Small food, drink and parts packers want one arm that lifts cartons off a conveyor, turns them and stacks them on a pallet, and that can also load a machine. We need a floor-mounted six-axis robot arm for handling and palletizing. We are a specialist robot maker selling through dealers, whose fitters must be able to change any motor on site with hand tools. Some customers will need the base's swing limited mechanically.

The arm works indoors at 5 to 45 °C, in carton dust, for two shifts a day. It stands on our existing plinth: four M16 anchors on a 320 mm square, and two 12 mm dowels 252 mm apart on the line of the front anchors. Tools fit ISO 9409-1-40-4-M6. Our existing cabinet holds the drives; its cables end in a size 16B power connector and a size 10B signal connector. An 8 mm air line and user signals must reach the elbow.

We machine, cut sheet, weld, paint and assemble in house. We buy forgings, mouldings, extrusions, all kinds of castings, heat treatment and catalogue drives.

| Need | Target or limit |
|---|---|
| Payload | 10 kg |
| Reach, base axis to wrist centre | 2,032 mm |
| Load's centre | up to 200 mm ahead of the tool face, 100 mm off its axis |
| Base swing | at least ±150° |
| Speed of base, shoulder, elbow | at least 120, 110, 140°/s |
| Speed of tool rotation | at least 400°/s |
| Repeatability | 0.3 mm |
| Mass | at most 210 kg |
| Base on the floor, without plugs | within 400 × 500 mm |
| Supply | 220 V, 6.8 kW of motors |
| Protection | IP50 |
| Position kept without power | 300 days |
| Works cost, without cabinet | €9,500 |
| Volume | 400 a year |

# The design

## What 10 kg at two metres asks

The reach is split into 167 mm from the base axis to the shoulder, 780 to the elbow and 1,085 to the wrist centre. The tool face lies 92 mm further on. With the arm level, the load hangs about 1.96 m from the shoulder: 98 N × 1.96 m = 190 N m, and 20 more if its centre is 200 mm ahead. With the arm's own weight I estimate 750 N m at the shoulder and 295 at the elbow, still to be measured.

At the wrist the lever is 292 mm ahead and 100 aside, or 309 mm. That gives 30 N m, and about 32 with the wrist's own weight.

## Turning the base with its cables inside

A motor in the base would be simplest, but the base's round room is at most 287 mm across, and the cables need it. Cables led round the outside would snag on cartons. So the reducer is hollow, the cables pass through its middle, and the 2 kW motor rides on the turntable, 116 mm off the axis.

A 24-tooth pinion drives a 92-tooth gear ahead of the 32.5:1 cycloidal reducer, 124.6:1 in all. At 144°/s the motor turns at 2,990 rpm. The reducer limits the torque to 490 N m rated; the peak is 1,225. 

Grinding hardened teeth costs money, so these stay unground. Instead, the motor's adapter swings about one dowel and is set to 0.06 mm of backlash at the tightest tooth. At the tool face that is 0.06 / 92 / 32.5 × 2,124 = 0.04 mm. Other teeth have more, by the gears' run-out, which is still to be measured. The adapter stays in place when the motor comes off, so a fitter does not disturb the mesh.

Five cables form a 45 mm bundle, which makes a free turn round the base's room. The shortest has 965 mm between its grips, so ±170° twists it by 176°/m, against a rating of 180.

## A shoulder without a counterweight

A spring or counterweight would unload the shoulder, but it adds mass and parts. A 3 kW motor on the axis, through 141:1, gives 9.5 × 141 × 0.8 = 1,070 N m, and the reducer is rated at 1,000. That covers 750 N m, so there is no balancer. The brake holds 16 × 141 = 2,260 N m.

The elbow has a 1 kW motor and the same ratio: 3.2 × 141 × 0.8 = 360 N m against 295. Its brake holds 560.

## Iron below, aluminium above

At 400 a year, die-casting tools would not be repaid, and welded links would need many fixtures and still need machining. Sand casting suits all the large links. It asks for 1° of draft, blended inside corners and openings that carry the cores.

Base and turntable are ductile iron: stiff, cheap, and too close to the floor to load the arm. The upper arm could be iron too, but it weighs an estimated 13 kg in aluminium and would weigh about 2.7 times that. With the arm level, the extra 22 kg at mid-length hangs 0.56 m from the base axis and adds 120 N m to the base bearing, which has nothing to spare. So upper arm, elbow, forearm and tilt body are A356, heat-treated to T6.

The upper arm is a closed box with 12 mm walls. A bulkhead ends each open pocket, because an open end would let the box distort in twist. I estimate 48 MPa at the base's peak torque and 80 in a brake stop, against a yield of 165; both are to be tested. The 48 returns at each hard start and stop, so the casting's fatigue life over two shifts a day has still to be worked out.

## Where the wrist motors sit

Wrist motors behind the elbow would balance the forearm, but need concentric shafts along the whole forearm. Two 1.3 kg motors in the wrist block, on average 0.84 m from the elbow, cost it only 21 N m. They go there, each with a belt, and the tube stays free for leads. The tube is 100 mm across with 6 mm walls. Even the elbow's full peak of 1,020 N m would put only 26 MPa into it, without counting its ribs.

The roll motor, 400 W, sits in the elbow box. Its belt and a 50:1 strain-wave unit give 75:1; the unit is rated at 39 N m against 32. That unit does not carry the forearm. One crossed roller bearing does: 42.1 kN × 49.5 mm = 2,080 N m, twice the elbow's peak. A steel cap clamps its split outer ring.

Tilt runs through 80:1 and is rated at 34 N m against 32, the tightest of the six. Tool rotation runs through a belt, a mitre pair on the tilt axis and 50:1: 16 N m against 10. Tilting therefore also turns the tool by a fiftieth of the angle, which the controller cancels. Shim rings set the mitre mesh on each wrist.

Four wrist leads pass the roll axis through an acetal sleeve. Some 750 mm of free length twists them by 240°/m at ±180°, so they are torsion cables rated for 360.

## Keeping dust out and position in

Nitrile gaskets seal the connector plate and the elbow and wrist covers, O-rings the gear rooms, and lip seals or the reducers' own seals the turning joints. A rubber plate under a screwed ring seals and grips the cables on the turntable. A 2,700 mAh lithium cell feeds the encoders' turn counters at 0.3 mA: 9,000 hours, or 375 days.

The connectors sit in one laser-cut plate at the back of the base. Air and user signals run in the harness to outlets on the elbow.

## Small pieces without tooling

Most small round pieces are turned and most flat ones laser-cut. The roll motor and the two wrist motors each sit on a slotted plate of one design. The wrist's two covers come from one pattern. Motors, reducers, bearings, belts and the motors' pulleys are bought.

## Building and servicing it

The turntable is built up with its reducer and bolted to the base from below. The base motor, upper arm and shoulder motor follow. Elbow and forearm are built aside, then bolted on. The harness goes in last, before the covers; its gland at the elbow is split, so finished plugs pass.

Every motor comes out with its pinion, input gear or pulley still on it, but the arm must be propped before the shoulder or elbow motor is removed, and the load taken off before the roll motor or a wrist motor is, as its brake goes with it. A makeshift prop can slip and drop the arm on the fitter, so before release the arm needs bolt-on locking bars for shoulder and elbow, adjustable to whatever pose a dead motor leaves it in, and seats for them on its castings. How they span 220° of shoulder and 240° of elbow travel, and hold 750 and 295 N m, has still to be worked out. The lower clip of the base's cable bundle is screwed from below, so changing those cables may mean lifting the arm off its plinth.

## Check against the brief

- **Payload and load centre:** every drive holds them at rest, by the estimated weights, but tilt has only 2 N m in hand: the wrist must be weighed, and needs a stronger tilt unit if it asks for over 34. The drives' mean torque over a working cycle is not worked out yet; the wrist's bearings are to be tested under the offset load.
- **Reach:** met, 2,032 mm.
- **Base swing:** ±170° is met, but the mechanical limit that some customers need is missed. Two faced and tapped blocks take a stop bar; the bar and its dog are still to be designed, and are not in the model. They must halt the stretched arm from 144°/s with 10 kg on, without overloading the base's reducer or the upper arm.
- **Speeds:** base and shoulder met, 144 and 127°/s within the motors' rated 3,000 rpm. The elbow's 165°/s and the tool's 500°/s need about 3,900 and 4,200 rpm, above the rated speed but below the 5,000 limit; to be tested under load.
- **Repeatability:** to be tested.
- **Mass:** about 180 kg estimated; to be weighed.
- **Floor space:** met, 360 × 410 mm.
- **Supply:** met; the motors add up to 6.8 kW at 220 V.
- **IP50, 5 to 45 °C and two shifts a day:** to be tested.
- **Motor changes on site:** missed at shoulder and elbow, which cannot yet be locked safely; to be tested for the other four motors.
- **Position memory:** met by calculation, 375 days from a new cell, less its self-discharge.
- **Interfaces:** plinth met, with four 18 mm holes on a 320 mm square and two 12 mm dowel holes 252 mm apart; tool met, with four M6 on a 40 mm circle and a 50 mm spigot. The cabinet's 16B and 10B sizes match, but its contact layout must be asked for. Air and signals reach the elbow.
- **Cost:** not costed; the €9,500 stays open until castings and drives are quoted. Sand castings, bought drives, unground gear teeth and shared pieces serve it.
- **Volume:** the processes suit 400 a year; the shop's capacity is to be checked.

The main trade-off is the base bearing, which takes 1,764 N m in service. With the arm stretched, the controller must hold the shoulder to 6.3 rad/s², and to 3.3 at full base speed. That gives an estimated 1,755 N m with the load at the tool face. A load 200 mm ahead adds about 79, 20 of it by weight alone, so the controller must then lower both limits by 0.8 rad/s², to 5.5 and 2.5. At an estimated 128 N m for each rad/s², this takes off 102 and leaves 1,732. Such margins are thinner than the estimates' likely error, so the limits must be set afresh from weighed links. An emergency stop gives an estimated 3,275 of the 3,528 N m allowed; the same stop with the load 200 mm ahead must be calculated too. The polyurethane buffers at shoulder and elbow stop a jog, not a full-speed swing, so a safe mechanical end to both joints is missed. A control fault could thus drive the arm past its range and into someone, so before release both joints need energy-absorbing stops that halt them at full speed with 10 kg on, yet softly enough to spare the base bearing; this may cost some degrees of travel. Their stroke, their force and their room on the castings are still to be worked out. The model does not have these stops yet, only the buffers, and it also still lacks the locking bars and their seats. The cable twist at the base is within 3 % of its rating at ±170°, so the free length must be gauged on every robot.

design.py (build123d, millimetres) builds the pieces and their assembly, and ends with product, the parts list, where each made piece names the folder of its shop programs. Its other words: bodies: what moves as one, the first standing still; joins: how the copies of a body hold; joints: a tree, each at 0 in the pose drawn; couples: gears, screws, belts and cables; cables: drawn only; order: each copy with the way it comes from, and how far; show: about six seconds of the product at work; stands: false if it is held, hung or bolted down; mounted: what a wall, door or bench holds; yearly: how many are made in a year; spec: the ratings, loads, sizes and flows of such a product; drives: what moves each axis; tools: tool points with their payload. Part 1 of 5:

FILE: design.py
"""Six-axis handling and palletizing arm: 10 kg payload, 2032 mm working radius.

Each link is drawn in its own frame: x forward, y to the arm's left, z up.
"""
import math
from dataclasses import dataclass, replace
from functools import cache

from build123d import *


# ---- Axes ----
J2_HEIGHT, J2_OFFSET = 498, 167
ARM_LENGTH = 780  # J2 to J3
J4_RISE = 135  # J3 to the forearm's axis
FOREARM_LENGTH = 1077  # J3 to the wrist centre
FLANGE_REACH = 92  # wrist centre to the tool face
POSE_J1, POSE_J3 = -15, 0.6
J2_RANGE, J3_RANGE, OVERRUN = (-75, 145), (-80, 160), 1  # the buffers touch so many degrees beyond these ranges

# ---- Shop standards ----
DRAFT, BLEND = 1, 4  # degrees on cast walls; radius in their inside corners
LEAD = 0.5  # lead-in chamfer of seats and spigots
FIT, SEAT_FIT = 0.04, 0.08  # clearance of a spigot in a turned or gauged seat and in a milled one, taken off the shaft
PILOT_FIT = 0.02  # the same for a motor's spigot and J4's, which set a gear mesh; their seats are bored or gauged to H6
GRIP, SLIDE_FIT = 0.01, 0.02  # a ball bearing is pressed by one ring, and its other ring slides
SEAL_ANGLE, RING_LEAD, SPIGOT_LEAD = 30, 2, 1.4  # lead-ins of seals, and their length where a reducer's and a cap's O-ring enters
FLOAT = 0.3  # end room of a ball bearing that only steadies what a reducer locates
PITCH = {3: 0.5, 4: 0.7, 5: 0.8, 6: 1, 8: 1.25, 10: 1.5}
CLEAR = {3: 3.4, 4: 4.5, 5: 5.5, 6: 6.6, 8: 9, 10: 11}
CAP_HEAD = {3: (5.5, 2.5), 4: (7, 3), 5: (8.5, 4), 6: (10, 5), 8: (13, 6), 10: (16, 8)}  # ISO 4762: head, key
SUNK_HEAD, BUTTON_HEAD = 2.24, (1.9, 0.55)  # ISO 10642 across; ISO 7380 across and high; in thread diameters
CORD, GROOVE_DEEP, GROOVE_WIDE = 2, 1.5, 2.7  # O-rings and their grooves
PLUG_D, PLUG_PITCH, PLUG_L = 10, 1, 8  # DIN 906 screw plug of the grease ports; it also blanks the air outlet and the side port
HARNESS_LEADS = {"J3 power": 8, "J3 encoder": 6, "J5 power": 6, "J5 encoder": 6, "J6 power": 6, "J6 encoder": 6, "user": 6, "J4 power": 7, "J4 encoder": 6}
AIR_TUBE, EARTH_WIRE, BRAID = 8, 3, 0.5  # the leads lie loose round the air tube, in a braided sleeve
HARNESS_D, HARNESS_BEND = 26, 80  # its bends are ten times its thickest lead
CLIP_OFFSET, CLIP_RISE = HARNESS_D / 2 + 7, HARNESS_D / 2 + 2.3  # a harness clip's screw, and the harness over its seat
WASHERS = {5: (5.3, 10, 1), 6: (6.4, 12, 1.6), 8: (8.4, 16, 1.6), 10: (10.5, 20, 2)}  # ISO 7089, 300 HV: bore, outside, thickness
SEALING_WASHER = (5.7, 9, 1)  # bonded seal for M5
EARTH_BOSS, NOTCH_W = (20, 4), 5  # faced seat of an earth screw; width of the zero notches
GASKET_T, GASKET_GAP = 1, 0.8  # under the covers, free and squeezed
CABLE_SEAL_T, SQUEEZE = 5, 1.6  # rubber plates, slit by knife to take the leads, and their oversize
UP, DOWN = (Align.CENTER, Align.CENTER, Align.MIN), (Align.CENTER, Align.CENTER, Align.MAX)
AHEAD, BACK, LEFT, RIGHT, RISE, FALL = (1, 0, 0), (-1, 0, 0), (0, 1, 0), (0, -1, 0), (0, 0, 1), (0, 0, -1)


def facing(way, x=0, y=0, z=0):
    """A plane through (x, y, z) that looks along a principal direction."""
    normal = tuple((1 if way[0] == "+" else -1) * (axis == way[1]) for axis in "xyz")
    return Plane((x, y, z), x_dir=(0, 1, 0) if way[1] == "x" else (1, 0, 0), z_dir=normal)


def polar(radius, degrees, centre=(0, 0)):
    return centre[0] + radius * math.cos(math.radians(degrees)), centre[1] + radius * math.sin(math.radians(degrees))


def ring(pcd, count, start=None):
    """Points on a pitch circle; without a start angle they straddle the x axis."""
    return tuple(polar(pcd / 2, (180 / count if start is None else start) + 360 * k / count) for k in range(count))


def corners(x, y):
    return (x, y), (-x, y), (-x, -y), (x, -y)


def tangent(point, centre, radius, side):
    """Where a line from the point touches the circle; side 1 is anticlockwise from the point."""
    dx, dy = point[0] - centre[0], point[1] - centre[1]
    return polar(radius, math.degrees(math.atan2(dy, dx) + side * math.acos(radius / math.hypot(dx, dy))), centre)


@dataclass(frozen=True)
class Holes:
    """A pattern of holes that enter a face. kind: "plain", "tap" or "ream"."""

    face: Plane
    at: tuple
    d: float
    depth: float
    kind: str = "plain"
    through: float = 0  # a tapped hole that is drilled right through this much metal
    counterbore: tuple = ()  # diameter, depth
    countersink: float = 0
    fine: float = 0  # pitch, if not coarse

    @property
    def pitch(self):
        return self.fine or PITCH[self.d]

    @property
    def drilled(self):
        return self.through or self.depth + (math.ceil(3 * self.pitch) if self.kind == "tap" else 0)

    def places(self, lift=0):
        return [self.face.location * Pos(x, y, lift) for x, y in self.at]


@dataclass(frozen=True)
class Seat:
    """A stepped bore that enters a face: (diameter, depth) from the mouth inward."""

    face: Plane
    steps: tuple
    sealed: tuple = ()  # the diameter that an O-ring enters, and the length of its lead-in

    def lead(self, d):
        """Width and length of the lead-in of a step."""
        if d in self.sealed[:1]:
            return self.sealed[1] * math.tan(math.radians(SEAL_ANGLE)), self.sealed[1]
        return LEAD, LEAD


@dataclass(frozen=True)
class Notch:
    """A zero notch in a rim. Each axis has one on both sides of its joint, and stands at zero when a 5 mm blade enters both."""

    face: Plane
    way: tuple  # from the axis to the notch
    root: float
    length: float = 5
    width: float = NOTCH_W

    @property
    def plane(self):
        return Plane(self.face.origin + Vector(self.way) * self.root, x_dir=self.way, z_dir=self.face.z_dir)


@dataclass(frozen=True)
class Motor:
    """AC servo: origin on the flange face, shaft along +z, plugs toward -x."""

    frame: float
    body: float  # across the flats
    flat: float  # width of a flat
    length: float
    flange: float
    cap: tuple  # encoder cap: diameter, length
    spigot: tuple
    pcd: float
    screw: int
    shaft: tuple
    key: tuple  # width, height over the shaft
    plug: tuple  # power plug: distance from the flange face, width, height
    ribs: int = 0  # cooling ribs on each free flat; they run on over the encoder's cap
    encoder_plug: tuple = ()  # reach from the axis, and place beside it, if it is not in line with the power plug
    ring: float = 0  # O-ring in the face that it is screwed to, if its shaft stands in grease


J1_MOTOR = Motor(130, 127, 85, 190, 12, (98, 17), (110, 5), 145, 8, (22, 55), (6, 2.5), (101, 38, 46), ring=117)
J2_MOTOR = replace(J1_MOTOR, length=194, plug=(140, 38, 46))
J3_MOTOR = Motor(80, 80, 50, 132, 9, (76, 24), (70, 5), 90, 6, (19, 35), (6, 2.5), (112, 26, 17), ribs=5, encoder_plug=(66, -16), ring=76)
J4_MOTOR = Motor(60, 60, 40, 105, 7, (56, 20), (50, 3), 70, 4, (14, 30), (5, 2), (84, 18, 12))
WRIST_MOTOR = replace(J4_MOTOR, length=80, plug=(60, 18, 12))
SHAFT_COLLAR = 8  # flange face to the shoulder of a shaft that carries a gear
SHAFT_THREAD, SHAFT_THREAD_L = {22: 6, 19: 5}, 16  # tapped shaft ends
INPUT_WEB = 12  # an input gear's metal under its screw
ENCODER_PLUG = 14


@dataclass(frozen=True)
class Reducer:
    """Reducer: origin on the seat of its flange, output toward +z."""

    ratio: float
    flange: tuple  # diameter, thickness
    back: tuple  # body behind the seat: diameter, length
    front: tuple  # body before the seat: diameter, length
    output: tuple  # diameter, face
    bore: float
    screws: tuple  # pitch circle, count, thread
    out_screws: tuple
    dowel: tuple = ()  # radius, diameter
    wall: float = 0  # bore of the wall that carries the input
    race: float = 10  # the output bearing, across, beyond the output; 0 if it has none
    ring: float = 0  # where the groove of the case's O-ring starts, behind (-) or before the seat
    fit: float = SEAT_FIT  # of its spigots
    sunk: tuple = ()  # counterbores in its flange
    gap: float = 0.1


J1_REDUCER = Reducer(32.5, (226, 24), (192, 28), (192, 43), (150, 49), 60, (210, 12, 8), (122, 9, 10), (61, 8), ring=-25)
J2_REDUCER = Reducer(141, (190, 20), (160, 16), (160, 54), (130, 60), 30, (175, 16, 8), (108, 12, 10), (38, 8), ring=-13, fit=FIT)
J3_REDUCER = Reducer(141, (159, 16), (130, 10), (130, 52), (100, 58), 24, (145, 16, 6), (82, 12, 8), (30, 8), ring=-7, fit=FIT)
J4_REDUCER = Reducer(50, (115, 9), (90, 27.5), (90, 20), (76, 21), 35.9, (102, 12, 4), (57, 12, 4), wall=42.1, race=0, ring=16, fit=PILOT_FIT, sunk=(7.5, 4), gap=2)
J5_REDUCER = Reducer(80, (93, 7), (56, 6), (72, 26), (46, 29), 14.2, (83, 8, 4), (32, 8, 5), wall=19.1)
J6_REDUCER = Reducer(50, (78, 7), (52, 11), (56, 26), (45, 28), 10.2, (68, 8, 3), (35, 12, 4), (12.5, 4), wall=15.1, ring=-8)
J4_INPUT_D, J4_INPUT_END, J4_INPUT_PCD, J4_BORE = 42, 33.5, 35.5, 29
J1_INPUT_D, J1_INPUT_TOP, J1_INPUT_PCD, J1_INPUT_PILOT = 124, 40, 112, 70  # the centre gear's screws go in beside its bearing
CARRIER_RING, J4_OUTPUT_RING = 40, 69  # O-rings round the centre bore of the J2 and J3 outputs, and round the screws of J4's
DOWEL_L = {4: 12, 6: 16, 8: 16}
# Where a spigot or a dowel centres a piece, a diamond pin sets its angle. Its lands lie square to the line of centres,
# along which the holes may be 0.05 off, and 0.1 for the pins of 8.
PIN_PLAY, PIN_LAND, PIN_WAIST, PIN_NECK = {4: 0.02, 6: 0.02, 8: 0.04}, 0.2, 0.7, (0.8, 0.1)  # the head's play; in diameters: a land, across the reliefs, the neck and its length
PIN_LEAD, PIN_DEPTH = 0.4, {d: length / 2 + 0.2 for d, length in DOWEL_L.items()}  # its chamfers; the depth of the two blind holes that shut it in


def bolt_ring(face, screws, depth, kind="plain", **more):
    """The holes for a ring of screws (pitch circle, count, thread); an odd count starts on the x axis."""
    pcd, count, thread = screws
    return Holes(face, ring(pcd, count, 0 if count % 2 else None), thread if kind == "tap" else CLEAR[thread], depth, kind, **more)


def dowel_hole(face, reducer):
    radius, d = reducer.dowel
    return Holes(face, ((-radius, 0),), d, PIN_DEPTH[d], "ream")


def motor_holes(face, motor, depth, **more):
    return bolt_ring(face, (motor.pcd, 4, motor.screw), depth, "tap", **more)


def plug_holes(face, at, through):
    return Holes(face, at, PLUG_D, PLUG_L + 2, "tap", through=through, fine=PLUG_PITCH)


# ---- Base ----
FOOT, FOOT_T, FOOT_R, FOOT_PAD, FOOT_RELIEF = 360, 21, 22, 88, 4
ANCHORS, ANCHOR_SEAT = 320, (30, 1)
BASE_TOP, NECK_D, NECK_Z, CONE_D, BASE_WALL = 206, 252, 171, 308, 9
DECK_Z, DECK_PAD, SPOT_FACE = 184.5, (160, 5.5), (18, 1.5)  # underside of the deck's bolting pad
RIB_ANGLES, RIB_TOP, RIB_REACH, RIB_T = (30, 60, 120, -30, -60, -120), 107, 204, 11
BOX_REAR, BOX_W, BOX_Z, BOX_WALL, BOX_LIP = -224, 210, (12, 195), 8, 15
ROOM_D = CONE_D - 2 * BASE_WALL
LEDGE_D, LEDGE_Z, FLOOR_COVER, FLOOR_SCREWS = 266, 6, (288, 1.5), (277, 4, 4)  # closes the base from below
FLOOR_LINER, LINER_HOLE = 1, 5.5  # acetal sheet on the cover, on which the cables' loop slides; its holes leave it room to grow
BLOCK_AT, BLOCK_SIZE = (-163, 53), (70, 30, 40)
BLOCK_SCREWS = 36  # a J1 stop bar is bolted across both blocks, where the cell needs one, and its dog under the gusset's pad
BOX_BOSS = (-180, 28, 7)  # x, diameter, height
PLATE_T, PLATE_W, PLATE_SCREWS = 3, 206, (96, 85)
PLATE_Z = sum(BOX_Z) / 2
SLEEVE_FLANGE = (76, 4)
J1_OUT_Z, DECK_BORE = 203, 58
LINER_SEAT = (66, 3)  # takes the flange of the cable liner, under that of the sleeve
BASE_SEAT = Seat(facing("+z", z=BASE_TOP), ((J1_REDUCER.output[0], BASE_TOP - J1_OUT_Z), (LINER_SEAT[0], BASE_TOP - J1_OUT_Z + LINER_SEAT[1]), (DECK_BORE, BASE_TOP - DECK_Z)))
PLATE_FACE = facing("-x", BOX_REAR, 0, PLATE_Z)  # its y runs downward
PLATE_PATTERN = tuple((i * PLATE_SCREWS[0], j * PLATE_SCREWS[1]) for i in (-1, 0, 1) for j in (-1, 0, 1) if i or j)
# J1's grease goes in above the reducer, and leaves below it through the carrier and the deck
DRAIN_ANGLE, DRAIN_D, DRAIN_Z, DRAIN_RING, DRAIN_RIB = 100, 7, 195, 12, 18
DRAIN_AT = polar(J1_REDUCER.out_screws[0] / 2, DRAIN_ANGLE)
DRAIN_FACE = Plane((*polar(NECK_D / 2 + 0.5, DRAIN_ANGLE), DRAIN_Z), z_dir=(*polar(1, DRAIN_ANGLE), 0))
# Five cables pass J1 as one bundle. A clip with a five-hole insert grips them under the deck and a gland on the turntable, and between the two they make a free turn
# round the base's room, 8 clear of wall and floor. Nothing there is bent tighter than ten of its own diameters: the harness lies outside, the encoder leads
# beside it, and the two power leads, which lie inside, run as loose single cores. The shortest has 965, so 170 degrees twist it by 176 a metre
BUNDLE_D = 45
J1_LEADS = tuple((polar((BUNDLE_D - d) / 2, angle), d) for angle, d in ((177, 13), (230, 7), (102, 15), (41, 7), (315, HARNESS_D)))  # place in the bundle and diameter
J1_CORE, J2_CORE, BRAKE_CORE = 4, 4.5, 2  # ETFE torsion wire of 4, 6 and 0.75 mm2; a screened hose covers them where they lie still, and is potted where it is gripped
LOOP_Z, LOOP_ARC = 204, 80  # where the loop leaves the axis, inside the liner, and the length of each of its arcs
LOOP = ((91, -8), (78, 115), (73, 128), (76, 144), (90, 191), (106, 177),  # from the axis to the clip: radius, and the side of the bundle to which it bends
        (89, 126), (94, 127), (162, 171), (76, 149), (97, 104), (78, 119))
BUNDLE_CLIP, BUNDLE_BAND, INSERT_TURN = 52, (15, 1), -117  # the clip's bore and band, and how its insert, two rubber plates, is turned to meet the loop
BUNDLE_OFFSET, BUNDLE_RISE = BUNDLE_CLIP / 2 + 9.5, BUNDLE_CLIP / 2 + 2.5  # the clip's screw, and the bundle over its seat
POST_AT, POST_SIZE, POST_Z = 89, (DRAIN_RIB + 2, 54), 170  # hangs from the drain's rib and carries the clip
POST_FACE = Plane((*polar(POST_AT, DRAIN_ANGLE), POST_Z), x_dir=(*polar(1, DRAIN_ANGLE - 90), 0), z_dir=FALL)
EARTH_ANGLE = 140
BASE_EARTH = Plane((*polar(62, EARTH_ANGLE), DECK_Z - EARTH_BOSS[1]), x_dir=(*polar(1, EARTH_ANGLE), 0), z_dir=FALL)
J1_NOTCH_ROOT = 118
BASE_NOTCH = Notch(BASE_SEAT.face, LEFT, J1_NOTCH_ROOT)
BASE_HOLES = {
    "anchors": Holes(facing("+z", z=FOOT_T), corners(ANCHORS / 2, ANCHORS / 2), 18, FOOT_T, counterbore=ANCHOR_SEAT),
    "floor dowels": Holes(facing("+z", z=FOOT_T), ((ANCHORS / 2, 126), (ANCHORS / 2, -126)), 12, FOOT_T, "ream", through=FOOT_T),
    "carrier": bolt_ring(facing("-z", z=DECK_Z), J1_REDUCER.out_screws, J1_OUT_Z - DECK_Z, counterbore=SPOT_FACE),
    "carrier dowel": dowel_hole(facing("+z", z=J1_OUT_Z), J1_REDUCER),
    "plate": Holes(PLATE_FACE, PLATE_PATTERN, 4, 9, "tap"),
    "floor cover": bolt_ring(facing("-z", z=LEDGE_Z), FLOOR_SCREWS, 10, "tap"),
    "clip": Holes(POST_FACE, ((0, BUNDLE_OFFSET),), 6, 12, "tap"),
    "stop bar": Holes(facing("+z", BLOCK_AT[0], 0, BOX_Z[1] + BLOCK_SIZE[2]), corners(BLOCK_SCREWS / 2, BLOCK_AT[1]), 10, 20, "tap"),
    "J1 drain": plug_holes(DRAIN_FACE, ((0, 0),), 14),
    "drain passage": Holes(DRAIN_FACE, ((0, 0),), DRAIN_D, (NECK_D - J1_REDUCER.out_screws[0]) / 2 + DRAIN_D),
    "drain inlet": Holes(facing("+z", z=J1_OUT_Z), (DRAIN_AT,), DRAIN_D, J1_OUT_Z - DRAIN_Z),
    "earth": Holes(BASE_EARTH, ((0, 0),), 5, 12, "tap"),
}

# ---- Connector plate, in the plane of PLATE_FACE ----
SOCKET_ROW, SOCKET_W, SOCKET_PITCH = 14, 35, 32
POWER_SOCKET, SIGNAL_SOCKET = (66, 86, 103), (0, 65, 83)  # 16B and 10B housings: place, cut-out, screw pitch
AIR_PORT, USER_PORT = ((-62, -44), 14), ((-62, -16), 20)
BOARD_AT, BOARD_PITCH, BOARD_SIZE, BOARD_T, STANDOFF_L = (-60, 36), 25, (52, 66), 1.6, 10
CELL_D, CELL_L, CELL_PINS, HOLDER = 14.5, 50.5, 54, (58, 17, 12)  # AA cell and its holder
BOARD_HOLE, BOARD_PLUG = 3.2, (18, -24)
BOARD_PATTERN = ((-BOARD_PITCH / 2, 0), (BOARD_PITCH / 2, 0))

# ---- Turntable ----
SKIRT_D, SKIRT_Z, DRUM_D, DRUM_Z, DRUM_TOP = 244, 207.5, 262, 267, 344
LUG_X, LUG_END, LUG_SIZE, LUG_WEB = 73, 156, (26, 313, 21), (286, 10)
GUSSET_PAD = (146, 44, 12)  # reach, width, height
DOG_SCREWS = (137, 14)  # take the dog of a J1 stop
PEDESTAL_WEB = (20, 28, 20)  # fills the wedge between pedestal and lug
J1_SEAT_Z = J1_OUT_Z + J1_REDUCER.output[1]
CHAMBER_D, CHAMBER_Z = 204, (282, 318)  # gear chamber
MODULE, GEAR_TEETH, PINION_TEETH, BACKLASH, GEAR_FACE = 2, 92, 24, 0.12, 18
J1_MOTOR_ANGLE = 83
J1_MOTOR_AT = polar(MODULE * (GEAR_TEETH + PINION_TEETH) / 2, J1_MOTOR_ANGLE)
PEDESTAL_D, PEDESTAL_TOP, PINION_ROOM, PEDESTAL_PCD = 90, 352, 60, 72
GEAR_BEARING, SLEEVE_SEAL = (80, 100, 10), (60, 80, 8)  # bore, outside, width
RING_D, RING_Y, J2_SEAT_Y = 230, (-52, -20), -38
J2_PAD, J2_PAD_R, J2_PAD_Y = 130, 12, (20, 72)
J2_ROOM = (150, 92)  # grease room at the reducer and at the motor
COLUMN = ((46, 446), (82, 326), (165, 326), (165, 378))  # side plate under the ring
COLUMN_FAR, COLUMN_WALL = 65, 18
BRACE, BRACE_Y = ((-97, 335), (-97, 402), (-52, 335), (-52, 410), (46, 452)), (-45, -22)
GUSSET = ((120, 275), (140, 275), (156, 330), (120, 330))
STOP_RADIUS, STOP_ANGLES, STOP_SIZE, STOP_Y = 139, (184, -76), (22, 38), -82  # J2 stops
GREASE_BOSS = 2, -62, 28, 3  # x, y, diameter, height; it stands so far from the J2 stop that a tap holder passes
SPARE_BOSS = -53, 80, 36, 4
J2_CENTRE = (J2_OFFSET, J2_HEIGHT)
J1_SEAT = facing("-z", z=J1_SEAT_Z)
J2_SEAT = facing("-y", J2_OFFSET, J2_SEAT_Y, J2_HEIGHT)
J2_MOTOR_FACE = facing("+y", J2_OFFSET, J2_PAD_Y[1], J2_HEIGHT)
PEDESTAL_FACE = facing("+z", *J1_MOTOR_AT, PEDESTAL_TOP)
PAD_TOP = facing("+z", J2_OFFSET, 0, J2_HEIGHT + J2_PAD / 2)
CABLE_BORE, SLEEVE_TOP = 64, 338
GLAND_BOSS, GLAND_LIP = (88, 7), 54  # the gland of the J1 cables: a rubber plate on a lip, squeezed by a screwed ring
GLAND_RUBBER, GLAND_RING, GLAND_SCREWS = 8, (50, 4), corners(35, 14)  # the plate's free thickness; the ring's bore and thickness
GLAND_FACE = facing("+z", z=DRUM_TOP + GLAND_BOSS[1])
CLIP_AT = (-38, 40)  # harness clip on the motor pad
TABLE_SEATS = {
    "J1 case": Seat(facing("-z", z=SKIRT_Z), ((229, J1_SEAT_Z - SKIRT_Z), (J1_REDUCER.back[0], CHAMBER_Z[0] - SKIRT_Z)), (J1_REDUCER.back[0], RING_LEAD)),
    "gear bearing": Seat(facing("-z", z=CHAMBER_Z[1]), ((GEAR_BEARING[1], GEAR_BEARING[2]), (94, 11), (SLEEVE_SEAL[1], 11 + SLEEVE_SEAL[2]),
                                                         (CABLE_BORE, SLEEVE_TOP + 1 - CHAMBER_Z[1]), (GLAND_LIP, DRUM_TOP - CHAMBER_Z[1]))),
    "J2 case": Seat(facing("-y", J2_OFFSET, RING_Y[0], J2_HEIGHT), ((194, J2_SEAT_Y - RING_Y[0]), (J2_REDUCER.back[0], 32)), (J2_REDUCER.back[0], RING_LEAD)),
    "J2 motor": Seat(J2_MOTOR_FACE, ((J2_MOTOR.spigot[0], 7),)),
}
J2_NOTCH_ROOT = 107
TABLE_NOTCHES = Notch(TABLE_SEATS["J1 case"].face, LEFT, J1_NOTCH_ROOT), Notch(TABLE_SEATS["J2 case"].face, AHEAD, J2_NOTCH_ROOT)
TABLE_HOLES = {
    "J1 case": bolt_ring(J1_SEAT, J1_REDUCER.screws, 18, "tap"),
    "J2 case": bolt_ring(J2_SEAT, J2_REDUCER.screws, 17, "tap"),
    "J2 motor": motor_holes(J2_MOTOR_FACE, J2_MOTOR, 16),
    "adapter": bolt_ring(PEDESTAL_FACE, (PEDESTAL_PCD, 4, 6), 14, "tap"),
    "adapter dowel": Holes(PEDESTAL_FACE, ((PEDESTAL_PCD / 2, 0),), 6, 9, "ream"),
    "gland": Holes(GLAND_FACE, GLAND_SCREWS, 4, 7.5, "tap"),
    "clip": Holes(PAD_TOP, ((CLIP_AT[0], CLIP_AT[1] + CLIP_OFFSET),), 5, 12, "tap"),
    "J1 fill": plug_holes(facing("+z", z=DRUM_TOP + GREASE_BOSS[3]), (GREASE_BOSS[:2],), 30),
    "J1 vent": plug_holes(facing("-x", -DRUM_D / 2, 0, CHAMBER_Z[1] - 13), ((0, 0),), 24),
    "stop dog": Holes(facing("-z", z=DRUM_Z), (DOG_SCREWS, (DOG_SCREWS[0], -DOG_SCREWS[1])), 10, GUSSET_PAD[2] + BLEND, "tap", through=GUSSET_PAD[2] + BLEND),
    "J2 fill": plug_holes(PAD_TOP, ((0, 58),), 24),
    "J2 drain": plug_holes(facing("-x", J2_OFFSET - J2_PAD / 2, 58, J2_HEIGHT - 20), ((0, 0),), 30),
}

# ---- J1 motor adapter, from the pedestal up ----
ADAPTER_BOSS, ADAPTER_PLATE, ADAPTER_BEVEL, ADAPTER_R = (108, 20), (136, 14), 8, 10
ADAPTER_H = ADAPTER_BOSS[1] + ADAPTER_PLATE[1]
ADAPTER_RING, ADAPTER_GROOVE = 84, 1.55  # O-ring on the pedestal, outside the screws, and the depth that squeezes it by 22 %
# The adapter swings about its one dowel, which moves the pinion 0.4 toward the centre gear or away from it. With the robot's own pinion on an open
# arbor in the motor's seat, it is set to 0.06 of backlash at the tightest tooth of the hardened gear, and then screwed tight.
ADAPTER_HOLE = 7.5
ADAPTER_SEAT = Seat(facing("+z", z=ADAPTER_H), ((J1_MOTOR.spigot[0], 7), (92, 20), (PINION_ROOM, ADAPTER_H)))
ADAPTER_FLOOR = ADAPTER_H - ADAPTER_SEAT.steps[1][1]
ADAPTER_HOLES = {
    "motor": motor_holes(ADAPTER_SEAT.face, J1_MOTOR, ADAPTER_PLATE[1], through=ADAPTER_PLATE[1]),
    "pedestal": Holes(facing("+z", z=ADAPTER_FLOOR), TABLE_HOLES["adapter"].at, ADAPTER_HOLE, ADAPTER_FLOOR),
    "dowel": replace(TABLE_HOLES["adapter dowel"], face=facing("-z")),
}
J1_MOTOR_Z = PEDESTAL_TOP + ADAPTER_H
GEAR_Z = J1_SEAT_Z + J1_INPUT_TOP
PINION_Z, PINION_HUB, PINION_WASHER = GEAR_Z - 1, 38, (32, 6)

# ---- Upper arm, from J2 up ----
ARM_IN, ARM_OUT, ARM_SIDE, ARM_BEVEL, ARM_WALL = -100, -194, -178, 26, 12
ARM_ROWS = (  # evenly spaced from J2 to J3: half width, y at which the side ends inward
    (94, -104), (86, -110), (77, -119), (69, -124), (62, -124), (57, -124), (54, -124),
    (53, -124), (55, -124), (58, -124), (63, -119), (69, -112), (75, -107))
ARM_PADS, ARM_PAD = (160, 620), (56, 30, 3)
POCKET_FLOOR, POCKET_RIM, POCKET_LIP = -128, 6.5, 10
POCKET_KNEE, POCKET_LEAN, POCKET_R = 45, 12, (25, 6)  # where its sides turn in, before the slant's end; how much they thicken to the floor; radii of its corners and floor
# A bulkhead shuts the box at the end of each pocket, so that it keeps its shape in twist: 68 N m an arcminute. J1's peak torque stresses the arm to 48 MPa,
# and a stop on J1's brake to 80
BULKHEAD_T, BULKHEAD_RAMP, CORE_HOLE = 12, 70, (32, -155)  # behind it the floor thins down to the wall; the hole that carries the core: diameter, y
OUTPUT_Y, ARM_WEB = -98, 14  # the reducers' output faces, and the metal bolted to them
HUB_COVER_T, HUB_RELIEF = 3, (30, 1)  # the middle of each web stays as cast, for a grease plug
BUFFER_D, BUFFER_H, BUFFER_STUD = 25, 15, (6, 8)  # they take the rated torque and a jog; at full speed the controller keeps the range
J3_STOP = (98, 125, 22, 67, -96)  # on the elbow: radius from and to, angle from and to, y of its face
LUG_BACK, LUG_ROOT, LUG_T = 2, -112, 24  # the arm's stop lugs: behind the skirt's face, y of their root, thickness of those of J3


@dataclass(frozen=True)
class Hub:
    """One end of the upper arm; way points from it along the arm."""

    z: float
    way: int
    reducer: Reducer
    d: float
    rim: float  # y of the open pocket's rim
    scoop: float  # length of the pocket's slant
    mouth: tuple  # the pocket's half width at its knee and at its end
    skirt: tuple  # diameter, y from, y to
    room: tuple  # steps round the reducer
    recess: float  # for the screw heads
    cover: float
    stops: tuple  # the radial lines along which its rear and front stop lie when they touch the buffers, in degrees
    stop: tuple  # their middle radius, and half their width
    notch: tuple  # way and root

    def face(self, way, y):
        return facing(way, 0, y, self.z)

    @property
    def seats(self):
        inner = (*self.room, (self.reducer.output[0], self.skirt[1] - OUTPUT_Y))
        outer = ((self.cover + 1, HUB_COVER_T), (self.recess, OUTPUT_Y - ARM_WEB - POCKET_FLOOR))
        return Seat(self.face("+y", self.skirt[1]), inner), Seat(self.face("-y", POCKET_FLOOR), outer)

    @property
    def bulkhead(self):
        """The face that ends the pocket; it looks along the arm."""
        return Plane((0, CORE_HOLE[1], self.z + self.way * (self.scoop - POCKET_LIP)), x_dir=AHEAD, z_dir=(0, 0, self.way))

    @property
    def cover_screws(self):
        return (self.cover + self.recess) / 2, 3, 3

    @property
    def zero_notch(self):
        return Notch(self.seats[0].face, *self.notch)

    def outward(self, side):
        """The way that a lug's face looks, in degrees: square to its stop. side: 0 rear, 1 front."""
        return self.stops[side] + (90 if side == (self.way < 0) else -90)

    def on_lug(self, side, radius, behind=0):
        """(x, z) on a lug's face, or behind it."""
        return polar(-self.stop[1] - BUFFER_H - behind, self.outward(side), polar(radius, self.stops[side], (0, self.z)))

    @property
    def lugs(self):
        """Outlines of the stop lugs, which grow out of the skirt: one wedge at J2, two lugs at J3."""
        inner, outer = (self.stop[0] + way * (BUFFER_D + 1) / 2 for way in (-1, 1))
        if self.way > 0:
            flank = (outer, 0), (inner, 0), (self.d / 2 - 10, -20)
            return [[self.on_lug(side, *point) for side, points in enumerate((flank, flank[::-1])) for point in points]]
        flank = (outer, 0), (self.d / 2 - 4, 0), (self.d / 2 - 14, LUG_T + 4), (outer - 4, LUG_T)
        return [[self.on_lug(side, *point) for point in flank] for side in (0, 1)]

    def buffer_hole(self, side):
        x, z = self.on_lug(side, self.stop[0])
        nx, nz = polar(1, self.outward(side))
        face = Plane((x, self.skirt[1] - LUG_BACK - (BUFFER_D + 1) / 2, z), x_dir=LEFT, z_dir=(nx, 0, nz))
        return Holes(face, ((0, 0),), BUFFER_STUD[0], BUFFER_STUD[1] + 1, "tap")

    @property
    def holes(self):
        return {
            "output": bolt_ring(self.face("-y", OUTPUT_Y - ARM_WEB), self.reducer.out_screws, ARM_WEB),
            "dowel": dowel_hole(self.face("+y", OUTPUT_Y), self.reducer),
            "grease": plug_holes(self.face("-y", OUTPUT_Y - ARM_WEB + HUB_RELIEF[1]), ((0, 0),), ARM_WEB - 2 * HUB_RELIEF[1]),
            "cover": bolt_ring(self.face("-y", POCKET_FLOOR + HUB_COVER_T), self.cover_screws, 7, "tap"),
            "rear buffer": self.buffer_hole(0),
            "front buffer": self.buffer_hole(1),
        }


J2_HUB = Hub(0, 1, J2_REDUCER, 190, -140, 135, (73, 44), (222, -54, -80), ((196, 15), (166, 40)), 130, 156,
             (STOP_ANGLES[0] + J2_RANGE[0] - OVERRUN, STOP_ANGLES[1] + J2_RANGE[1] + OVERRUN), (STOP_RADIUS, STOP_SIZE[1] / 2), (AHEAD, J2_NOTCH_ROOT))
J3_HUB = Hub(ARM_LENGTH, -1, J3_REDUCER, 152, -139, 132, (56, 32), (168, -66, -92), ((136, 28),), 100, 122,
             (J3_STOP[3] + J3_RANGE[1] + OVERRUN, J3_STOP[2] + J3_RANGE[0] - OVERRUN), (sum(J3_STOP[:2]) / 2, 0), (BACK, 80))
HUBS = J2_HUB, J3_HUB
ARM_CLIPS = (290, 395)  # the harness is laid along the inner face, between two clips
ARM_EARTH = Plane((-24, ARM_IN + EARTH_BOSS[1], sum(ARM_CLIPS) / 2), x_dir=FALL, z_dir=LEFT)
ARM_HOLES = {
    "clips": Holes(facing("+y", y=ARM_IN), tuple((CLIP_OFFSET, -z) for z in ARM_CLIPS), 5, ARM_WALL + 3, "tap", through=ARM_WALL + 3),
    "earth": Holes(ARM_EARTH, ((0, 0),), 5, ARM_WALL + EARTH_BOSS[1] + 4, "tap", through=ARM_WALL + EARTH_BOSS[1] + 4),
}

# ---- Elbow, from J3 ----
BARREL_D, BARREL_Y, J3_SEAT_Y, J3_MOTOR_Y, WELL_D = 174, (-64, 81), -40, 10, 150
J3_PAD = 84  # under the J3 motor
CASE_X, CASE_Y, CASE_TOP, CASE_R, CASE_WALL, CASE_LIP = (-69, 119), (-58, 76), 266, 25, 7, 11
CHIN = (123, 42)  # where the barrel's slanted front ends
BULGE_D, BULGE_X, J4_SEAT_X, J4_WALL_X = 158, (108, 155), 120, 104
TOP_BOSSES, TOP_BOSS = ((-12, -42), (76, -42), (-12, 60), (76, 60)), (24, 6)
SIDE_BOSS, SIDE_PORT, AIR_BOSS = (129, 97, 30, -77), (3, 115, 24), (228, 38, 24, 21)  # the side port stays plugged: a stop lug passes over it
BELT_PITCH, BELT_W, PULLEY_TEETH, ROLL_TEETH = 5, 9, 24, 36  # HTD 5M
J4_BELT, J5_BELT, J6_BELT = 60, 100, 140  # teeth
SHELF_X, SHELF_T, SHELF_GAP, SHELF_PAD = 50, 12, 62, (28, 45)  # carries the J4 motor plate
MOTOR_PLATE, MOTOR_PLATE_SCREWS = (70, 92, 4), (20, 39)
PLATE_SLIDE = (8, 3)  # from the taut place: inward, to put a belt on, and outward
BUSH_AT, BUSH_PAD, BUSH_HOLE = (-20, 132), (72, 56, 3), 44  # the harness enters the far side, and its plugs pass the hole one by one
BUSH_SIZE, BUSH_PATTERN = (68, 52, 14), ((-28, 0), (28, 0))
BUSH_FACE = facing("+y", BUSH_AT[0], CASE_Y[1] + BUSH_PAD[2], BUSH_AT[1])
USER_FACE = facing("+y", 28, CASE_Y[1], 176)  # socket of the user's signals
BLOCK_L, BLOCK_W, BLOCK_H, BLOCK_PITCH, BLOCK_PLACE = 74, 30, 26, 64, (48, 128)  # plug block of the wrist's four leads
BLOCK_PATTERN = ((0, -BLOCK_PITCH / 2), (0, BLOCK_PITCH / 2))
BLOCK_SOCKETS = tuple((-7 * (-1) ** k, 13 * (k - 1.5)) for k in range(4))
# The wrist's four leads are torsion cables for 360 degrees a metre. A clip on a cast post grips them on each side of J4, so that they twist only
# along the straight between the two, and their bends and plugs lie still.
LEAD_CLIP, LEAD_OFFSET, LEAD_RISE, LEAD_POST = 14.5, 15, 9.5, 12  # the clip's bore on the leads, its screw, the leads over its seat; side of the square post
ELBOW_CLIP = Plane((BUSH_AT[0], -LEAD_RISE, J4_RISE), x_dir=AHEAD, z_dir=LEFT)  # drill and driver reach it through the harness's hole
WAY_AT, WAY_SIZE, WAY_TOP, WAY_WALL = (-43, 47), (38, 40, 8), 78, 4  # cable way from the J3 motor's well to the case
ELBOW_LEADS = {"J3 power": (-48, 37), "J3 encoder": (-35, 42)}
ELBOW_COVER_Z, ELBOW_COVER = 58, (5, 25, 16)  # flange thickness, height, edge radius
COVER_WALL = 4
CASE_MID = sum(CASE_Y) / 2
ELBOW_COVER_SIZE = (CASE_Y[1] - CASE_Y[0], CASE_TOP - ELBOW_COVER_Z)
ELBOW_COVER_FACE = facing("-x", CASE_X[0], CASE_MID, (CASE_TOP + ELBOW_COVER_Z) / 2)
ELBOW_COVER_PATTERN = tuple((side * (ELBOW_COVER_SIZE[0] - CASE_LIP) / 2, row * 74) for side in (-1, 1) for row in (-1, 0, 1))


def pitch_radius(teeth):
    return teeth * BELT_PITCH / (2 * math.pi)


def belt_span(belt, small=PULLEY_TEETH, large=PULLEY_TEETH):
    """Distance between the pulleys of a belt with so many teeth."""
    free, step = (belt - (small + large) / 2) * BELT_PITCH, pitch_radius(large) - pitch_radius(small)
    return (free + math.sqrt(free**2 - 8 * step**2)) / 4


def lead_clip_hole(seat):
    return Holes(seat, ((0, LEAD_OFFSET),), 5, LEAD_POST, "tap", through=LEAD_POST)


J4_MOTOR_Z = J4_RISE + belt_span(J4_BELT, large=ROLL_TEETH)
J3_SEAT, J3_MOTOR_FACE = facing("-y", y=J3_SEAT_Y), facing("+y", y=J3_MOTOR_Y)
J4_SEAT, COLLAR_FACE = facing("+x", J4_SEAT_X, 0, J4_RISE), facing("+x", BULGE_X[1], 0, J4_RISE)
J4_PLATE_FACE = Plane((SHELF_X, 0, J4_MOTOR_Z), x_dir=FALL, z_dir=BACK)
COLLAR_SCREWS, COLLAR_SPIGOT = (130, 8, 5), 118
ELBOW_SEATS = {
    "J3 case": Seat(facing("-y", y=BARREL_Y[0]), ((161, J3_SEAT_Y - BARREL_Y[0]), (J3_REDUCER.back[0], 40)), (J3_REDUCER.back[0], RING_LEAD)),
    "J3 motor": Seat(J3_MOTOR_FACE, ((J3_MOTOR.spigot[0], 20),)),  # runs through, to be bored from the reducer's side
    "J4 case": Seat(COLLAR_FACE, ((COLLAR_SPIGOT, BULGE_X[1] - J4_SEAT_X), (J4_REDUCER.back[0], BULGE_X[1] - J4_WALL_X))),
    "harness": Seat(BUSH_FACE, ((BUSH_HOLE, BUSH_PAD[2] + CASE_WALL + 1),)),
}
ELBOW_NOTCH = Notch(ELBOW_SEATS["J3 case"].face, BACK, 82.5)
STOP_MIDDLE = polar(-1, sum(J3_STOP[2:4]) / 2)
STOP_MARK = Notch(facing("-y", y=J3_STOP[4]), (STOP_MIDDLE[0], 0, STOP_MIDDLE[1]), -sum(J3_STOP[:2]) / 2, 1, 2.5)  # witness line in the middle of the stop
BULGE_MARK = Notch(COLLAR_FACE, RIGHT, BULGE_D / 2 - 2, 4, 2.5)  # witness line level with J4
ELBOW_HOLES = {
    "J3 case": bolt_ring(J3_SEAT, J3_REDUCER.screws, 16, "tap"),
    "J3 motor": motor_holes(J3_MOTOR_FACE, J3_MOTOR, 13),
    "J3 grease": plug_holes(J3_MOTOR_FACE.offset(-2), ((0, 52), (0, -52)), 18),
    "J4 case": bolt_ring(J4_SEAT, J4_REDUCER.screws, 13, "tap", through=J4_SEAT_X - J4_WALL_X),
    "collar": Holes(COLLAR_FACE, ring(*COLLAR_SCREWS[:2], 0), COLLAR_SCREWS[2], 15, "tap"),
    "motor plate": Holes(J4_PLATE_FACE, corners(*MOTOR_PLATE_SCREWS), 5, SHELF_T + 2, "tap", through=SHELF_T + 2),
    "plug block": Holes(facing("-x", SHELF_X + 2, *BLOCK_PLACE), BLOCK_PATTERN, 4, SHELF_T, "tap", through=SHELF_T),
    "cover": Holes(ELBOW_COVER_FACE, ELBOW_COVER_PATTERN, 4, 8, "tap"),
    "top bosses": Holes(facing("+z", z=CASE_TOP + TOP_BOSS[1]), TOP_BOSSES, 6, 9, "tap"),
    "side port": plug_holes(facing("-y", SIDE_PORT[0], CASE_Y[0] - 3, SIDE_PORT[1]), ((0, 0),), 10),
    "air outlet": replace(plug_holes(facing("+x", CASE_X[1] + AIR_BOSS[3], 0, AIR_BOSS[0]), ((0, 0),), AIR_BOSS[3] + CASE_WALL), depth=AIR_BOSS[3] + CASE_WALL),
    "bush": Holes(BUSH_FACE, BUSH_PATTERN, 4, BUSH_PAD[2] + CASE_WALL, "tap", through=BUSH_PAD[2] + CASE_WALL),
    "user socket": Holes(USER_FACE, ((0, 0),), USER_PORT[1] + 0.5, CASE_WALL),
    "lead clip": lead_clip_hole(ELBOW_CLIP),
}

# ---- Roll joint, along the forearm from J3 ----
COLLAR_D, COLLAR_END, ROLL_GAP = 154, 197, 3
# One crossed roller bearing carries the forearm, and the J4 reducer only turns it. Its 42.1 kN bear 2080 N m of tilting moment:
# ten times the load at rest, and 2.5 times what J3's peak torque gives.
ROLL_BEARING, ROLL_BEARING_X, ROLLER_CIRCLE, ROLLER = (80, 120, 16), 164, 99, 6
ROLL_SEAL, ROLL_NUT, ROLL_THREAD = (90, 110, 8), (105, 15, 95), (2, 3.5)  # KM16 nut: across, thick, its face; pitch and relief of its thread
# The cap bears on the split outer ring alone, and its flange stands clear of the collar whatever the ring's width. Its eight screws, at 6 N m,
# press the ring shut with 48 kN
ROLL_CAP_X, ROLL_CAP_GAP, ROLL_CAP_RING = 188.5, 0.5, -5  # the flange's inner face, the gap under it, and the groove of the nose's O-ring
# The collar is centred and sealed on the reducer's case, and stands free in the elbow; the hub is centred in the output. So the bearing holds the
# flexspline within 0.015 of the case's axis, and the grease stays in the collar.
COLLAR_NOSE_X, COLLAR_FREE, HUB_FIT = J4_SEAT_X + J4_REDUCER.flange[1] + 1, 0.3, 0.01
# Gear and rollers each lie between two grease ports, and are flushed in turn while J4 runs slowly: the gear from a nipple in the reducer's back, under the elbow's cover,
# to the collar's middle port
J4_PORTS = {"middle": (-67.5, 163, -2), "front": (67.5, 179, 2)}  # angle between the screws, x, and the place of its passage beside it
J4_PASSAGE, CAP_SLOT = 4, (5, 2.5)  # the passages' diameter; the slot's width and depth

NIPPLE_AT, NIPPLE_BOSS, NIPPLE = (-38, 0), (12, 4), (6, 5.5, 7, 9.5)  # DIN 71412 A: thread, its length, across the flats, height
J4_NOTCH_WAY = (*polar(1, 11.25), 0)
ROOT_D, ROOT_X, ROOT_SCREWS, ROOT_DOWELS = 144, (212, 232), (130, 8, 5), ring(108, 2, 0)
HUB_X, HUB_FLOOR, HUB_BORE, HUB_PILOT = J4_SEAT_X + J4_REDUCER.output[1], 8, 67, (46, 4)
ROLL_SLEEVE, ROLL_SLEEVE_FLANGE, ROLL_SLEEVE_SCREWS = (27, 23, 96), (46, 3), (38, 3, 3)
PULLEY_HUB, PULLEY_FLANGE, PULLEY_FACE = (30, 8), (42, 1.5), 11
PULLEY_MID = PULLEY_HUB[1] + PULLEY_FLANGE[1] + PULLEY_FACE / 2
BELT_LAND, BELT_BACK, GROOVE = 0.57, 1.17, (3.2, 2.2)  # HTD 5M: under and over the pitch line; groove width and depth
BELT_TOOTH = ((0.58, 1.94), (1.07, 1.61), (1.44, 0.97), (1.6, 0))
J4_BELT_X = 67
ROLL_PULLEY_X, ROLL_PULLEY_FACE = J4_BELT_X - 6, 12

# ---- Forearm ----
TUBE_D, TUBE_WALL, FIN_T, FIN_END, BLEND_R = 100, 6, 11, 545, 16
WRIST_R, WRIST_REAR, WRIST_HALF, WRIST_RIM = 68, 780, 80, 11
FORK_HALF, FORK_X, CHEEK_Y = 50, 933, 58
WRIST_PADS, WRIST_PAD = ((852, 44), (852, -44)), (84, 12, 3)
ZERO_PAD = (FOREARM_LENGTH - 14, 64, 36, 20, 7)  # x, y, length, width, height
WRIST_COVER = (5, 20, 59, 51)  # flange thickness, height, dome radius at its foot and on top
WRIST_MID, WRIST_SPAN = (WRIST_REAR + FOREARM_LENGTH) / 2, FOREARM_LENGTH - WRIST_REAR
WRIST_MOTOR_X = {1: FOREARM_LENGTH - belt_span(J5_BELT), -1: FOREARM_LENGTH - belt_span(J6_BELT)}  # J5 left, J6 right
MOTOR_WINDOW, WRIST_PULLEY_Y = (-47, J4_MOTOR.frame / 2 + PLATE_SLIDE[0] + 1, 65), 72
HAND_WINDOW, HAND_WINDOW_X = (60, 60, 12), {1: 763, -1: 864}  # in each cheek, over the plugs of the other side's motor
FOREARM_CLIP = Plane((739, -LEAD_RISE, -32), x_dir=BACK, z_dir=LEFT)  # under the J6 motor's plugs; drill and driver reach it through the left hand window
J5_NOTCH_X = -5
WRIST_COVER_RADIUS = WRIST_R - WRIST_RIM / 2
WRIST_COVER_PATTERN = (*((x * WRIST_SPAN / 2, side * WRIST_COVER_RADIUS) for x in (-1, -1 / 3, 1 / 3, 1) for side in (-1, 1)),
                       *((side * (WRIST_SPAN / 2 + WRIST_COVER_RADIUS), 0) for side in (-1, 1)))


def side_face(side, x, y):
    return facing("+y" if side > 0 else "-y", x, side * y, 0)


CHEEK_SEATS = {side: Seat(side_face(side, FOREARM_LENGTH, CHEEK_Y), ((J5_REDUCER.front[0], CHEEK_Y - FORK_HALF),)) for side in (1, -1)}
CHEEK_SCREWS = {1: J5_REDUCER.screws, -1: (J5_REDUCER.screws[0], 4, 4)}
FOREARM_NOTCH = Notch(side_face(1, FOREARM_LENGTH + J5_NOTCH_X, ZERO_PAD[1] + ZERO_PAD[3] / 2), RISE, WRIST_R + 1, ZERO_PAD[3])
FOREARM_HOLES = {
    "root": bolt_ring(facing("+x", ROOT_X[1]), ROOT_SCREWS, ROOT_X[1] - ROOT_X[0], countersink=11.3),
    "root dowels": Holes(facing("-x", ROOT_X[0]), ROOT_DOWELS, 6, PIN_DEPTH[6], "ream"),
    **{("cheek", side): bolt_ring(CHEEK_SEATS[side].face, CHEEK_SCREWS[side], CHEEK_Y - FORK_HALF, "tap", through=CHEEK_Y - FORK_HALF) for side in (1, -1)},
    **{("plate", side): Holes(side_face(side, x, CHEEK_Y), corners(*MOTOR_PLATE_SCREWS), 5, CHEEK_Y - FORK_HALF, "tap", through=CHEEK_Y - FORK_HALF) for side, x in WRIST_MOTOR_X.items()},
    **{("cover", side): Holes(side_face(side, WRIST_MID, WRIST_HALF), WRIST_COVER_PATTERN, 4, 9, "tap") for side in (1, -1)},
    "lead clip": lead_clip_hole(FOREARM_CLIP),
}

# ---- Wrist, from its centre ----
TILT_HALF, TILT_D, TILT_DISC, NOSE_D, NOSE_END, CAP_END = 47, 90, (110, 22), 86, 68, 79
TILT_ROOM, TILT_WEB, J6_SEAT_X = 47, 10, 42
TILT_BEARING, MITRE_BEARING, SHAFT_BEARING = (40, 52, 7), (17, 30, 7), (15, 28, 7)
FLANGE_SEAL, SHAFT_SEAL = (45, 58, 7), (16, 26, 7)  # the first also seals the tilt body on the bearing cap
TILT_PAD = (22, 14, 10)
J5_SEAT_Y = CHEEK_Y + J5_REDUCER.flange[1]
J5_OUT_Y = J5_SEAT_Y - J5_REDUCER.output[1]
J6_OUT_X = J6_SEAT_X + J6_REDUCER.output[1]
MITRE_MODULE, MITRE_TEETH, MITRE_BACK, MITRE_FACE, MITRE_HUB, MITRE_BORE, MITRE_KEY = 1.5, 20, 28, 6, 24, 10, (3, 1.2)
CAP_NOSE, SHAFT_END = 31, 94  # |y| of the bearing cap's inner end and of the bevel shaft's outer end
TOOL_D, TOOL_PILOT, TOOL_RECESS, TOOL_PCD = 64, (50, 5), (25, 10), 40  # ISO 9409-1-40-4-M6
J6_SEAT = facing("+x", J6_SEAT_X)
TILT_SEATS = {
    "J5 output": Seat(facing("+y", y=TILT_HALF), ((75, TILT_HALF - J5_OUT_Y - 2), (J5_REDUCER.output[0], TILT_HALF - J5_OUT_Y))),
    "bearing": Seat(facing("-y", y=-TILT_HALF), ((FLANGE_SEAL[1], FLANGE_SEAL[2]), (TILT_BEARING[1] - GRIP, TILT_HALF - CAP_NOSE), (TILT_ROOM + 1, TILT_HALF + J5_OUT_Y - TILT_WEB))),
    "J6 case": Seat(facing("+x", NOSE_END), ((J6_REDUCER.flange[0], NOSE_END - J6_SEAT_X), (J6_REDUCER.back[0], NOSE_END - J6_SEAT_X + J6_REDUCER.back[1] + 1), (TILT_ROOM, NOSE_END)),
                    (J6_REDUCER.back[0], RING_LEAD)),
}
TILT_NOTCH = Notch(facing("+y", J5_NOTCH_X, TILT_HALF - (TILT_DISC[1] - TILT_PAD[1]) / 2), RISE, TILT_DISC[0] / 2 + 1, TILT_PAD[1])
GREASE_OUTLET = Vector(-1, 0, -1).normalized()
TILT_HOLES = {
    "J5 output": bolt_ring(facing("+y", y=J5_OUT_Y), J5_REDUCER.out_screws, TILT_WEB),
    "J6 case": bolt_ring(J6_SEAT, J6_REDUCER.screws, 7, "tap"),
    "grease": plug_holes(facing("-x", -TILT_D / 2), ((0, 0),), 23),
    "grease outlet": plug_holes(Plane(GREASE_OUTLET * TILT_D / 2, z_dir=GREASE_OUTLET), ((0, 0),), 23),
}

# ---- Turned pieces: outer and inner profile as (diameter, height), each from the bottom up ----


def stepped(start, *steps):
    """A profile from (diameter, height of its upper end) steps."""
    points = []
    for d, top in steps:
        points += [(d, start), (d, top)]
        start = top
    return tuple(points)


def seal_nose(d, end, less, way=1):
    """The tapered end of a seal's track, less in diameter as DIN 3760 asks; way 1 if it is the upper end."""
    return ((d, end - way * round(abs(less) / 2 / math.tan(math.radians(SEAL_ANGLE)), 1)), (d - less, end))[::way]


def flare(d, end, length, way=1):
    """The tapered mouth of a bore, by which an O-ring or a cable enters."""
    return seal_nose(d, end, -round(2 * length * math.tan(math.radians(SEAL_ANGLE)), 1), way)


J1_SLEEVE_L, J1_SLEEVE_BORE, J1_SLEEVE_RING = SLEEVE_TOP - J1_OUT_Z, 54, 14
J1_SLEEVE = ((*stepped(0, SLEEVE_FLANGE), (J1_REDUCER.bore - FIT, SLEEVE_FLANGE[1]), *seal_nose(J1_REDUCER.bore - FIT, J1_SLEEVE_L, 4.5)), stepped(0, (J1_SLEEVE_BORE, J1_SLEEVE_L)))
LINER_Z, LINER_BORE, LINER_PLAY = 182, 50, 0.5  # its bore passes a power plug of 34.2 beside the other power lead
LINER_L, LINER_FOOT = SLEEVE_TOP - LINER_Z, J1_OUT_Z - LINER_SEAT[1] - LINER_Z
J1_LINER = (stepped(0, (DECK_BORE - 2 * LINER_PLAY, LINER_FOOT), (LINER_SEAT[0] - 2, LINER_FOOT + LINER_SEAT[1] - FLOAT), (J1_SLEEVE_BORE - LINER_PLAY, LINER_L)),
            (*flare(LINER_BORE, 0, 3, -1), (LINER_BORE, LINER_L)))
GEAR_SHOULDER = CHAMBER_Z[1] - GEAR_Z - FLOAT
GEAR_TOP = CHAMBER_Z[1] - GEAR_Z + GEAR_BEARING[2] - LEAD
CENTRE_GEAR = (stepped(0, (MODULE * (GEAR_TEETH + 2), GEAR_FACE), (GEAR_BEARING[0] + 5, GEAR_SHOULDER), (GEAR_BEARING[0] + GRIP, GEAR_TOP)),
               stepped(0, (J1_INPUT_PILOT, GEAR_TOP)))
GEAR_HOLES = bolt_ring(facing("+z", z=GEAR_FACE), (J1_INPUT_PCD, 6, 5), GEAR_FACE)
PINION_L = J1_MOTOR_Z - SHAFT_COLLAR - PINION_Z
PINION = (stepped(0, (MODULE * (PINION_TEETH + 2), GEAR_FACE + 2), (PINION_HUB, PINION_L)), stepped(0, (J1_MOTOR.shaft[0], PINION_L)))
KEY_TOP, HUB_ROOT_R = 0.3, 1.2  # room over a key; radius at the foot of a hardened hub
COLLAR_L, ROLL_CAP_L = ROLL_CAP_X - ROLL_CAP_GAP - BULGE_X[1], COLLAR_END - ROLL_CAP_X
COLLAR_NOSE, COLLAR_PILOT, COLLAR_SHOULDER = (x - BULGE_X[1] for x in (COLLAR_NOSE_X, HUB_X, ROLL_BEARING_X))
COLLAR_ROOM = ROLL_NUT[0] + 5
ROLL_COLLAR = (stepped(COLLAR_NOSE, (COLLAR_SPIGOT - COLLAR_FREE, 0), (COLLAR_D, COLLAR_L)),
               (*flare(J4_REDUCER.front[0], COLLAR_NOSE, RING_LEAD, -1), (J4_REDUCER.front[0], COLLAR_PILOT), *stepped(COLLAR_PILOT, (COLLAR_ROOM, COLLAR_SHOULDER)),
                (ROLL_BEARING[1], COLLAR_SHOULDER), *flare(ROLL_BEARING[1], COLLAR_L, SPIGOT_LEAD)))
COLLAR_PORTS = {name: plug_holes(Plane((*polar(COLLAR_D / 2, angle), x - BULGE_X[1]), x_dir=RISE, z_dir=(*polar(1, angle), 0)), ((0, 0),), PLUG_L + 4) for name, (angle, x, _) in J4_PORTS.items()}
COLLAR_PASSAGES = [Holes(COLLAR_PORTS[name].face, ((J4_PORTS[name][2], 0),), J4_PASSAGE, (COLLAR_D - d) / 2 + LEAD) for name, d in (("middle", COLLAR_ROOM), ("front", ROLL_BEARING[1]))]
COLLAR_HOLES = Holes(facing("+z", z=COLLAR_L), ELBOW_HOLES["collar"].at, CLEAR[COLLAR_SCREWS[2]], COLLAR_L)
ROLL_CAP_NOSE = ROLL_BEARING_X + ROLL_BEARING[2] - ROLL_CAP_X
ROLL_CAP = (stepped(ROLL_CAP_NOSE, (ROLL_BEARING[1] - FIT, 0), (COLLAR_D, ROLL_CAP_L)), stepped(ROLL_CAP_NOSE, (ROLLER_CIRCLE + ROLLER, ROLL_CAP_L - ROLL_SEAL[2]), (ROLL_SEAL[1], ROLL_CAP_L)))
ROLL_CAP_HOLES = replace(COLLAR_HOLES, face=facing("+z", z=ROLL_CAP_L), depth=ROLL_CAP_L, counterbore=(9.5, 5))
ROLL_CAP_NOTCH = Notch(ROLL_CAP_HOLES.face, J4_NOTCH_WAY, COLLAR_D / 2 - 4)
ROLL_CAP_SLOT = Notch(facing("-z", z=ROLL_CAP_NOSE), (*polar(1, J4_PORTS["front"][0]), 0), ROLLER_CIRCLE / 2 - 1, CAP_SLOT[1], CAP_SLOT[0])
HUB_L, HUB_FLANGE = ROOT_X[0] - HUB_X, ROOT_X[0] - COLLAR_END - ROLL_GAP
HUB_RACE, HUB_SHOULDER = ROLL_BEARING_X - HUB_X, ROLL_BEARING_X + ROLL_BEARING[2] - HUB_X
HUB_THREAD = (HUB_RACE - ROLL_NUT[1] - 1, HUB_RACE - ROLL_THREAD[1] + LEAD)
HUB_RELIEF_D = ROLL_BEARING[0] - 1.5 * ROLL_THREAD[0]
ROLL_HUB = ((*stepped(-HUB_PILOT[1], (HUB_PILOT[0] - HUB_FIT, 0), (J4_REDUCER.output[0], HUB_THREAD[0]), (ROLL_BEARING[0], HUB_SHOULDER)),
             *seal_nose(ROLL_SEAL[0], HUB_SHOULDER, 4.5, -1), (ROLL_SEAL[0], HUB_L - HUB_FLANGE), *stepped(HUB_L - HUB_FLANGE, (ROOT_D, HUB_L))),
            stepped(-HUB_PILOT[1], (ROLL_SLEEVE[0] + 0.2, HUB_FLOOR), (HUB_BORE, HUB_L)))
HUB_NOTCH = Notch(facing("+z", z=HUB_L), J4_NOTCH_WAY, ROOT_D / 2 - 4, HUB_FLANGE + LEAD)
HUB_HOLES = {
    "output": bolt_ring(facing("-z"), J4_REDUCER.out_screws, HUB_FLOOR),
    "sleeve": bolt_ring(facing("-z", z=-HUB_PILOT[1]), ROLL_SLEEVE_SCREWS, HUB_FLOOR + HUB_PILOT[1], "tap", through=HUB_FLOOR + HUB_PILOT[1]),
    "forearm": bolt_ring(facing("+z", z=HUB_L), ROOT_SCREWS, HUB_FLANGE, "tap", through=HUB_FLANGE),
    "dowels": Holes(facing("+z", z=HUB_L), ROOT_DOWELS, 6, PIN_DEPTH[6], "ream"),
    "access": Holes(facing("+z", z=HUB_L), COLLAR_HOLES.at, 9, HUB_FLANGE),  # the collar's screws go in through these
}
J4_SLEEVE = (stepped(-ROLL_SLEEVE[2], (ROLL_SLEEVE[0], 0), ROLL_SLEEVE_FLANGE), stepped(-ROLL_SLEEVE[2], (ROLL_SLEEVE[1], ROLL_SLEEVE_FLANGE[1])))
J4_SLEEVE_HOLES = bolt_ring(facing("+z", z=ROLL_SLEEVE_FLANGE[1]), ROLL_SLEEVE_SCREWS, ROLL_SLEEVE_FLANGE[1])
ROLL_PULLEY_L, ROLL_PULLEY_D = J4_SEAT_X - J4_INPUT_END - ROLL_PULLEY_X, round(2 * (pitch_radius(ROLL_TEETH) - BELT_LAND), 2)
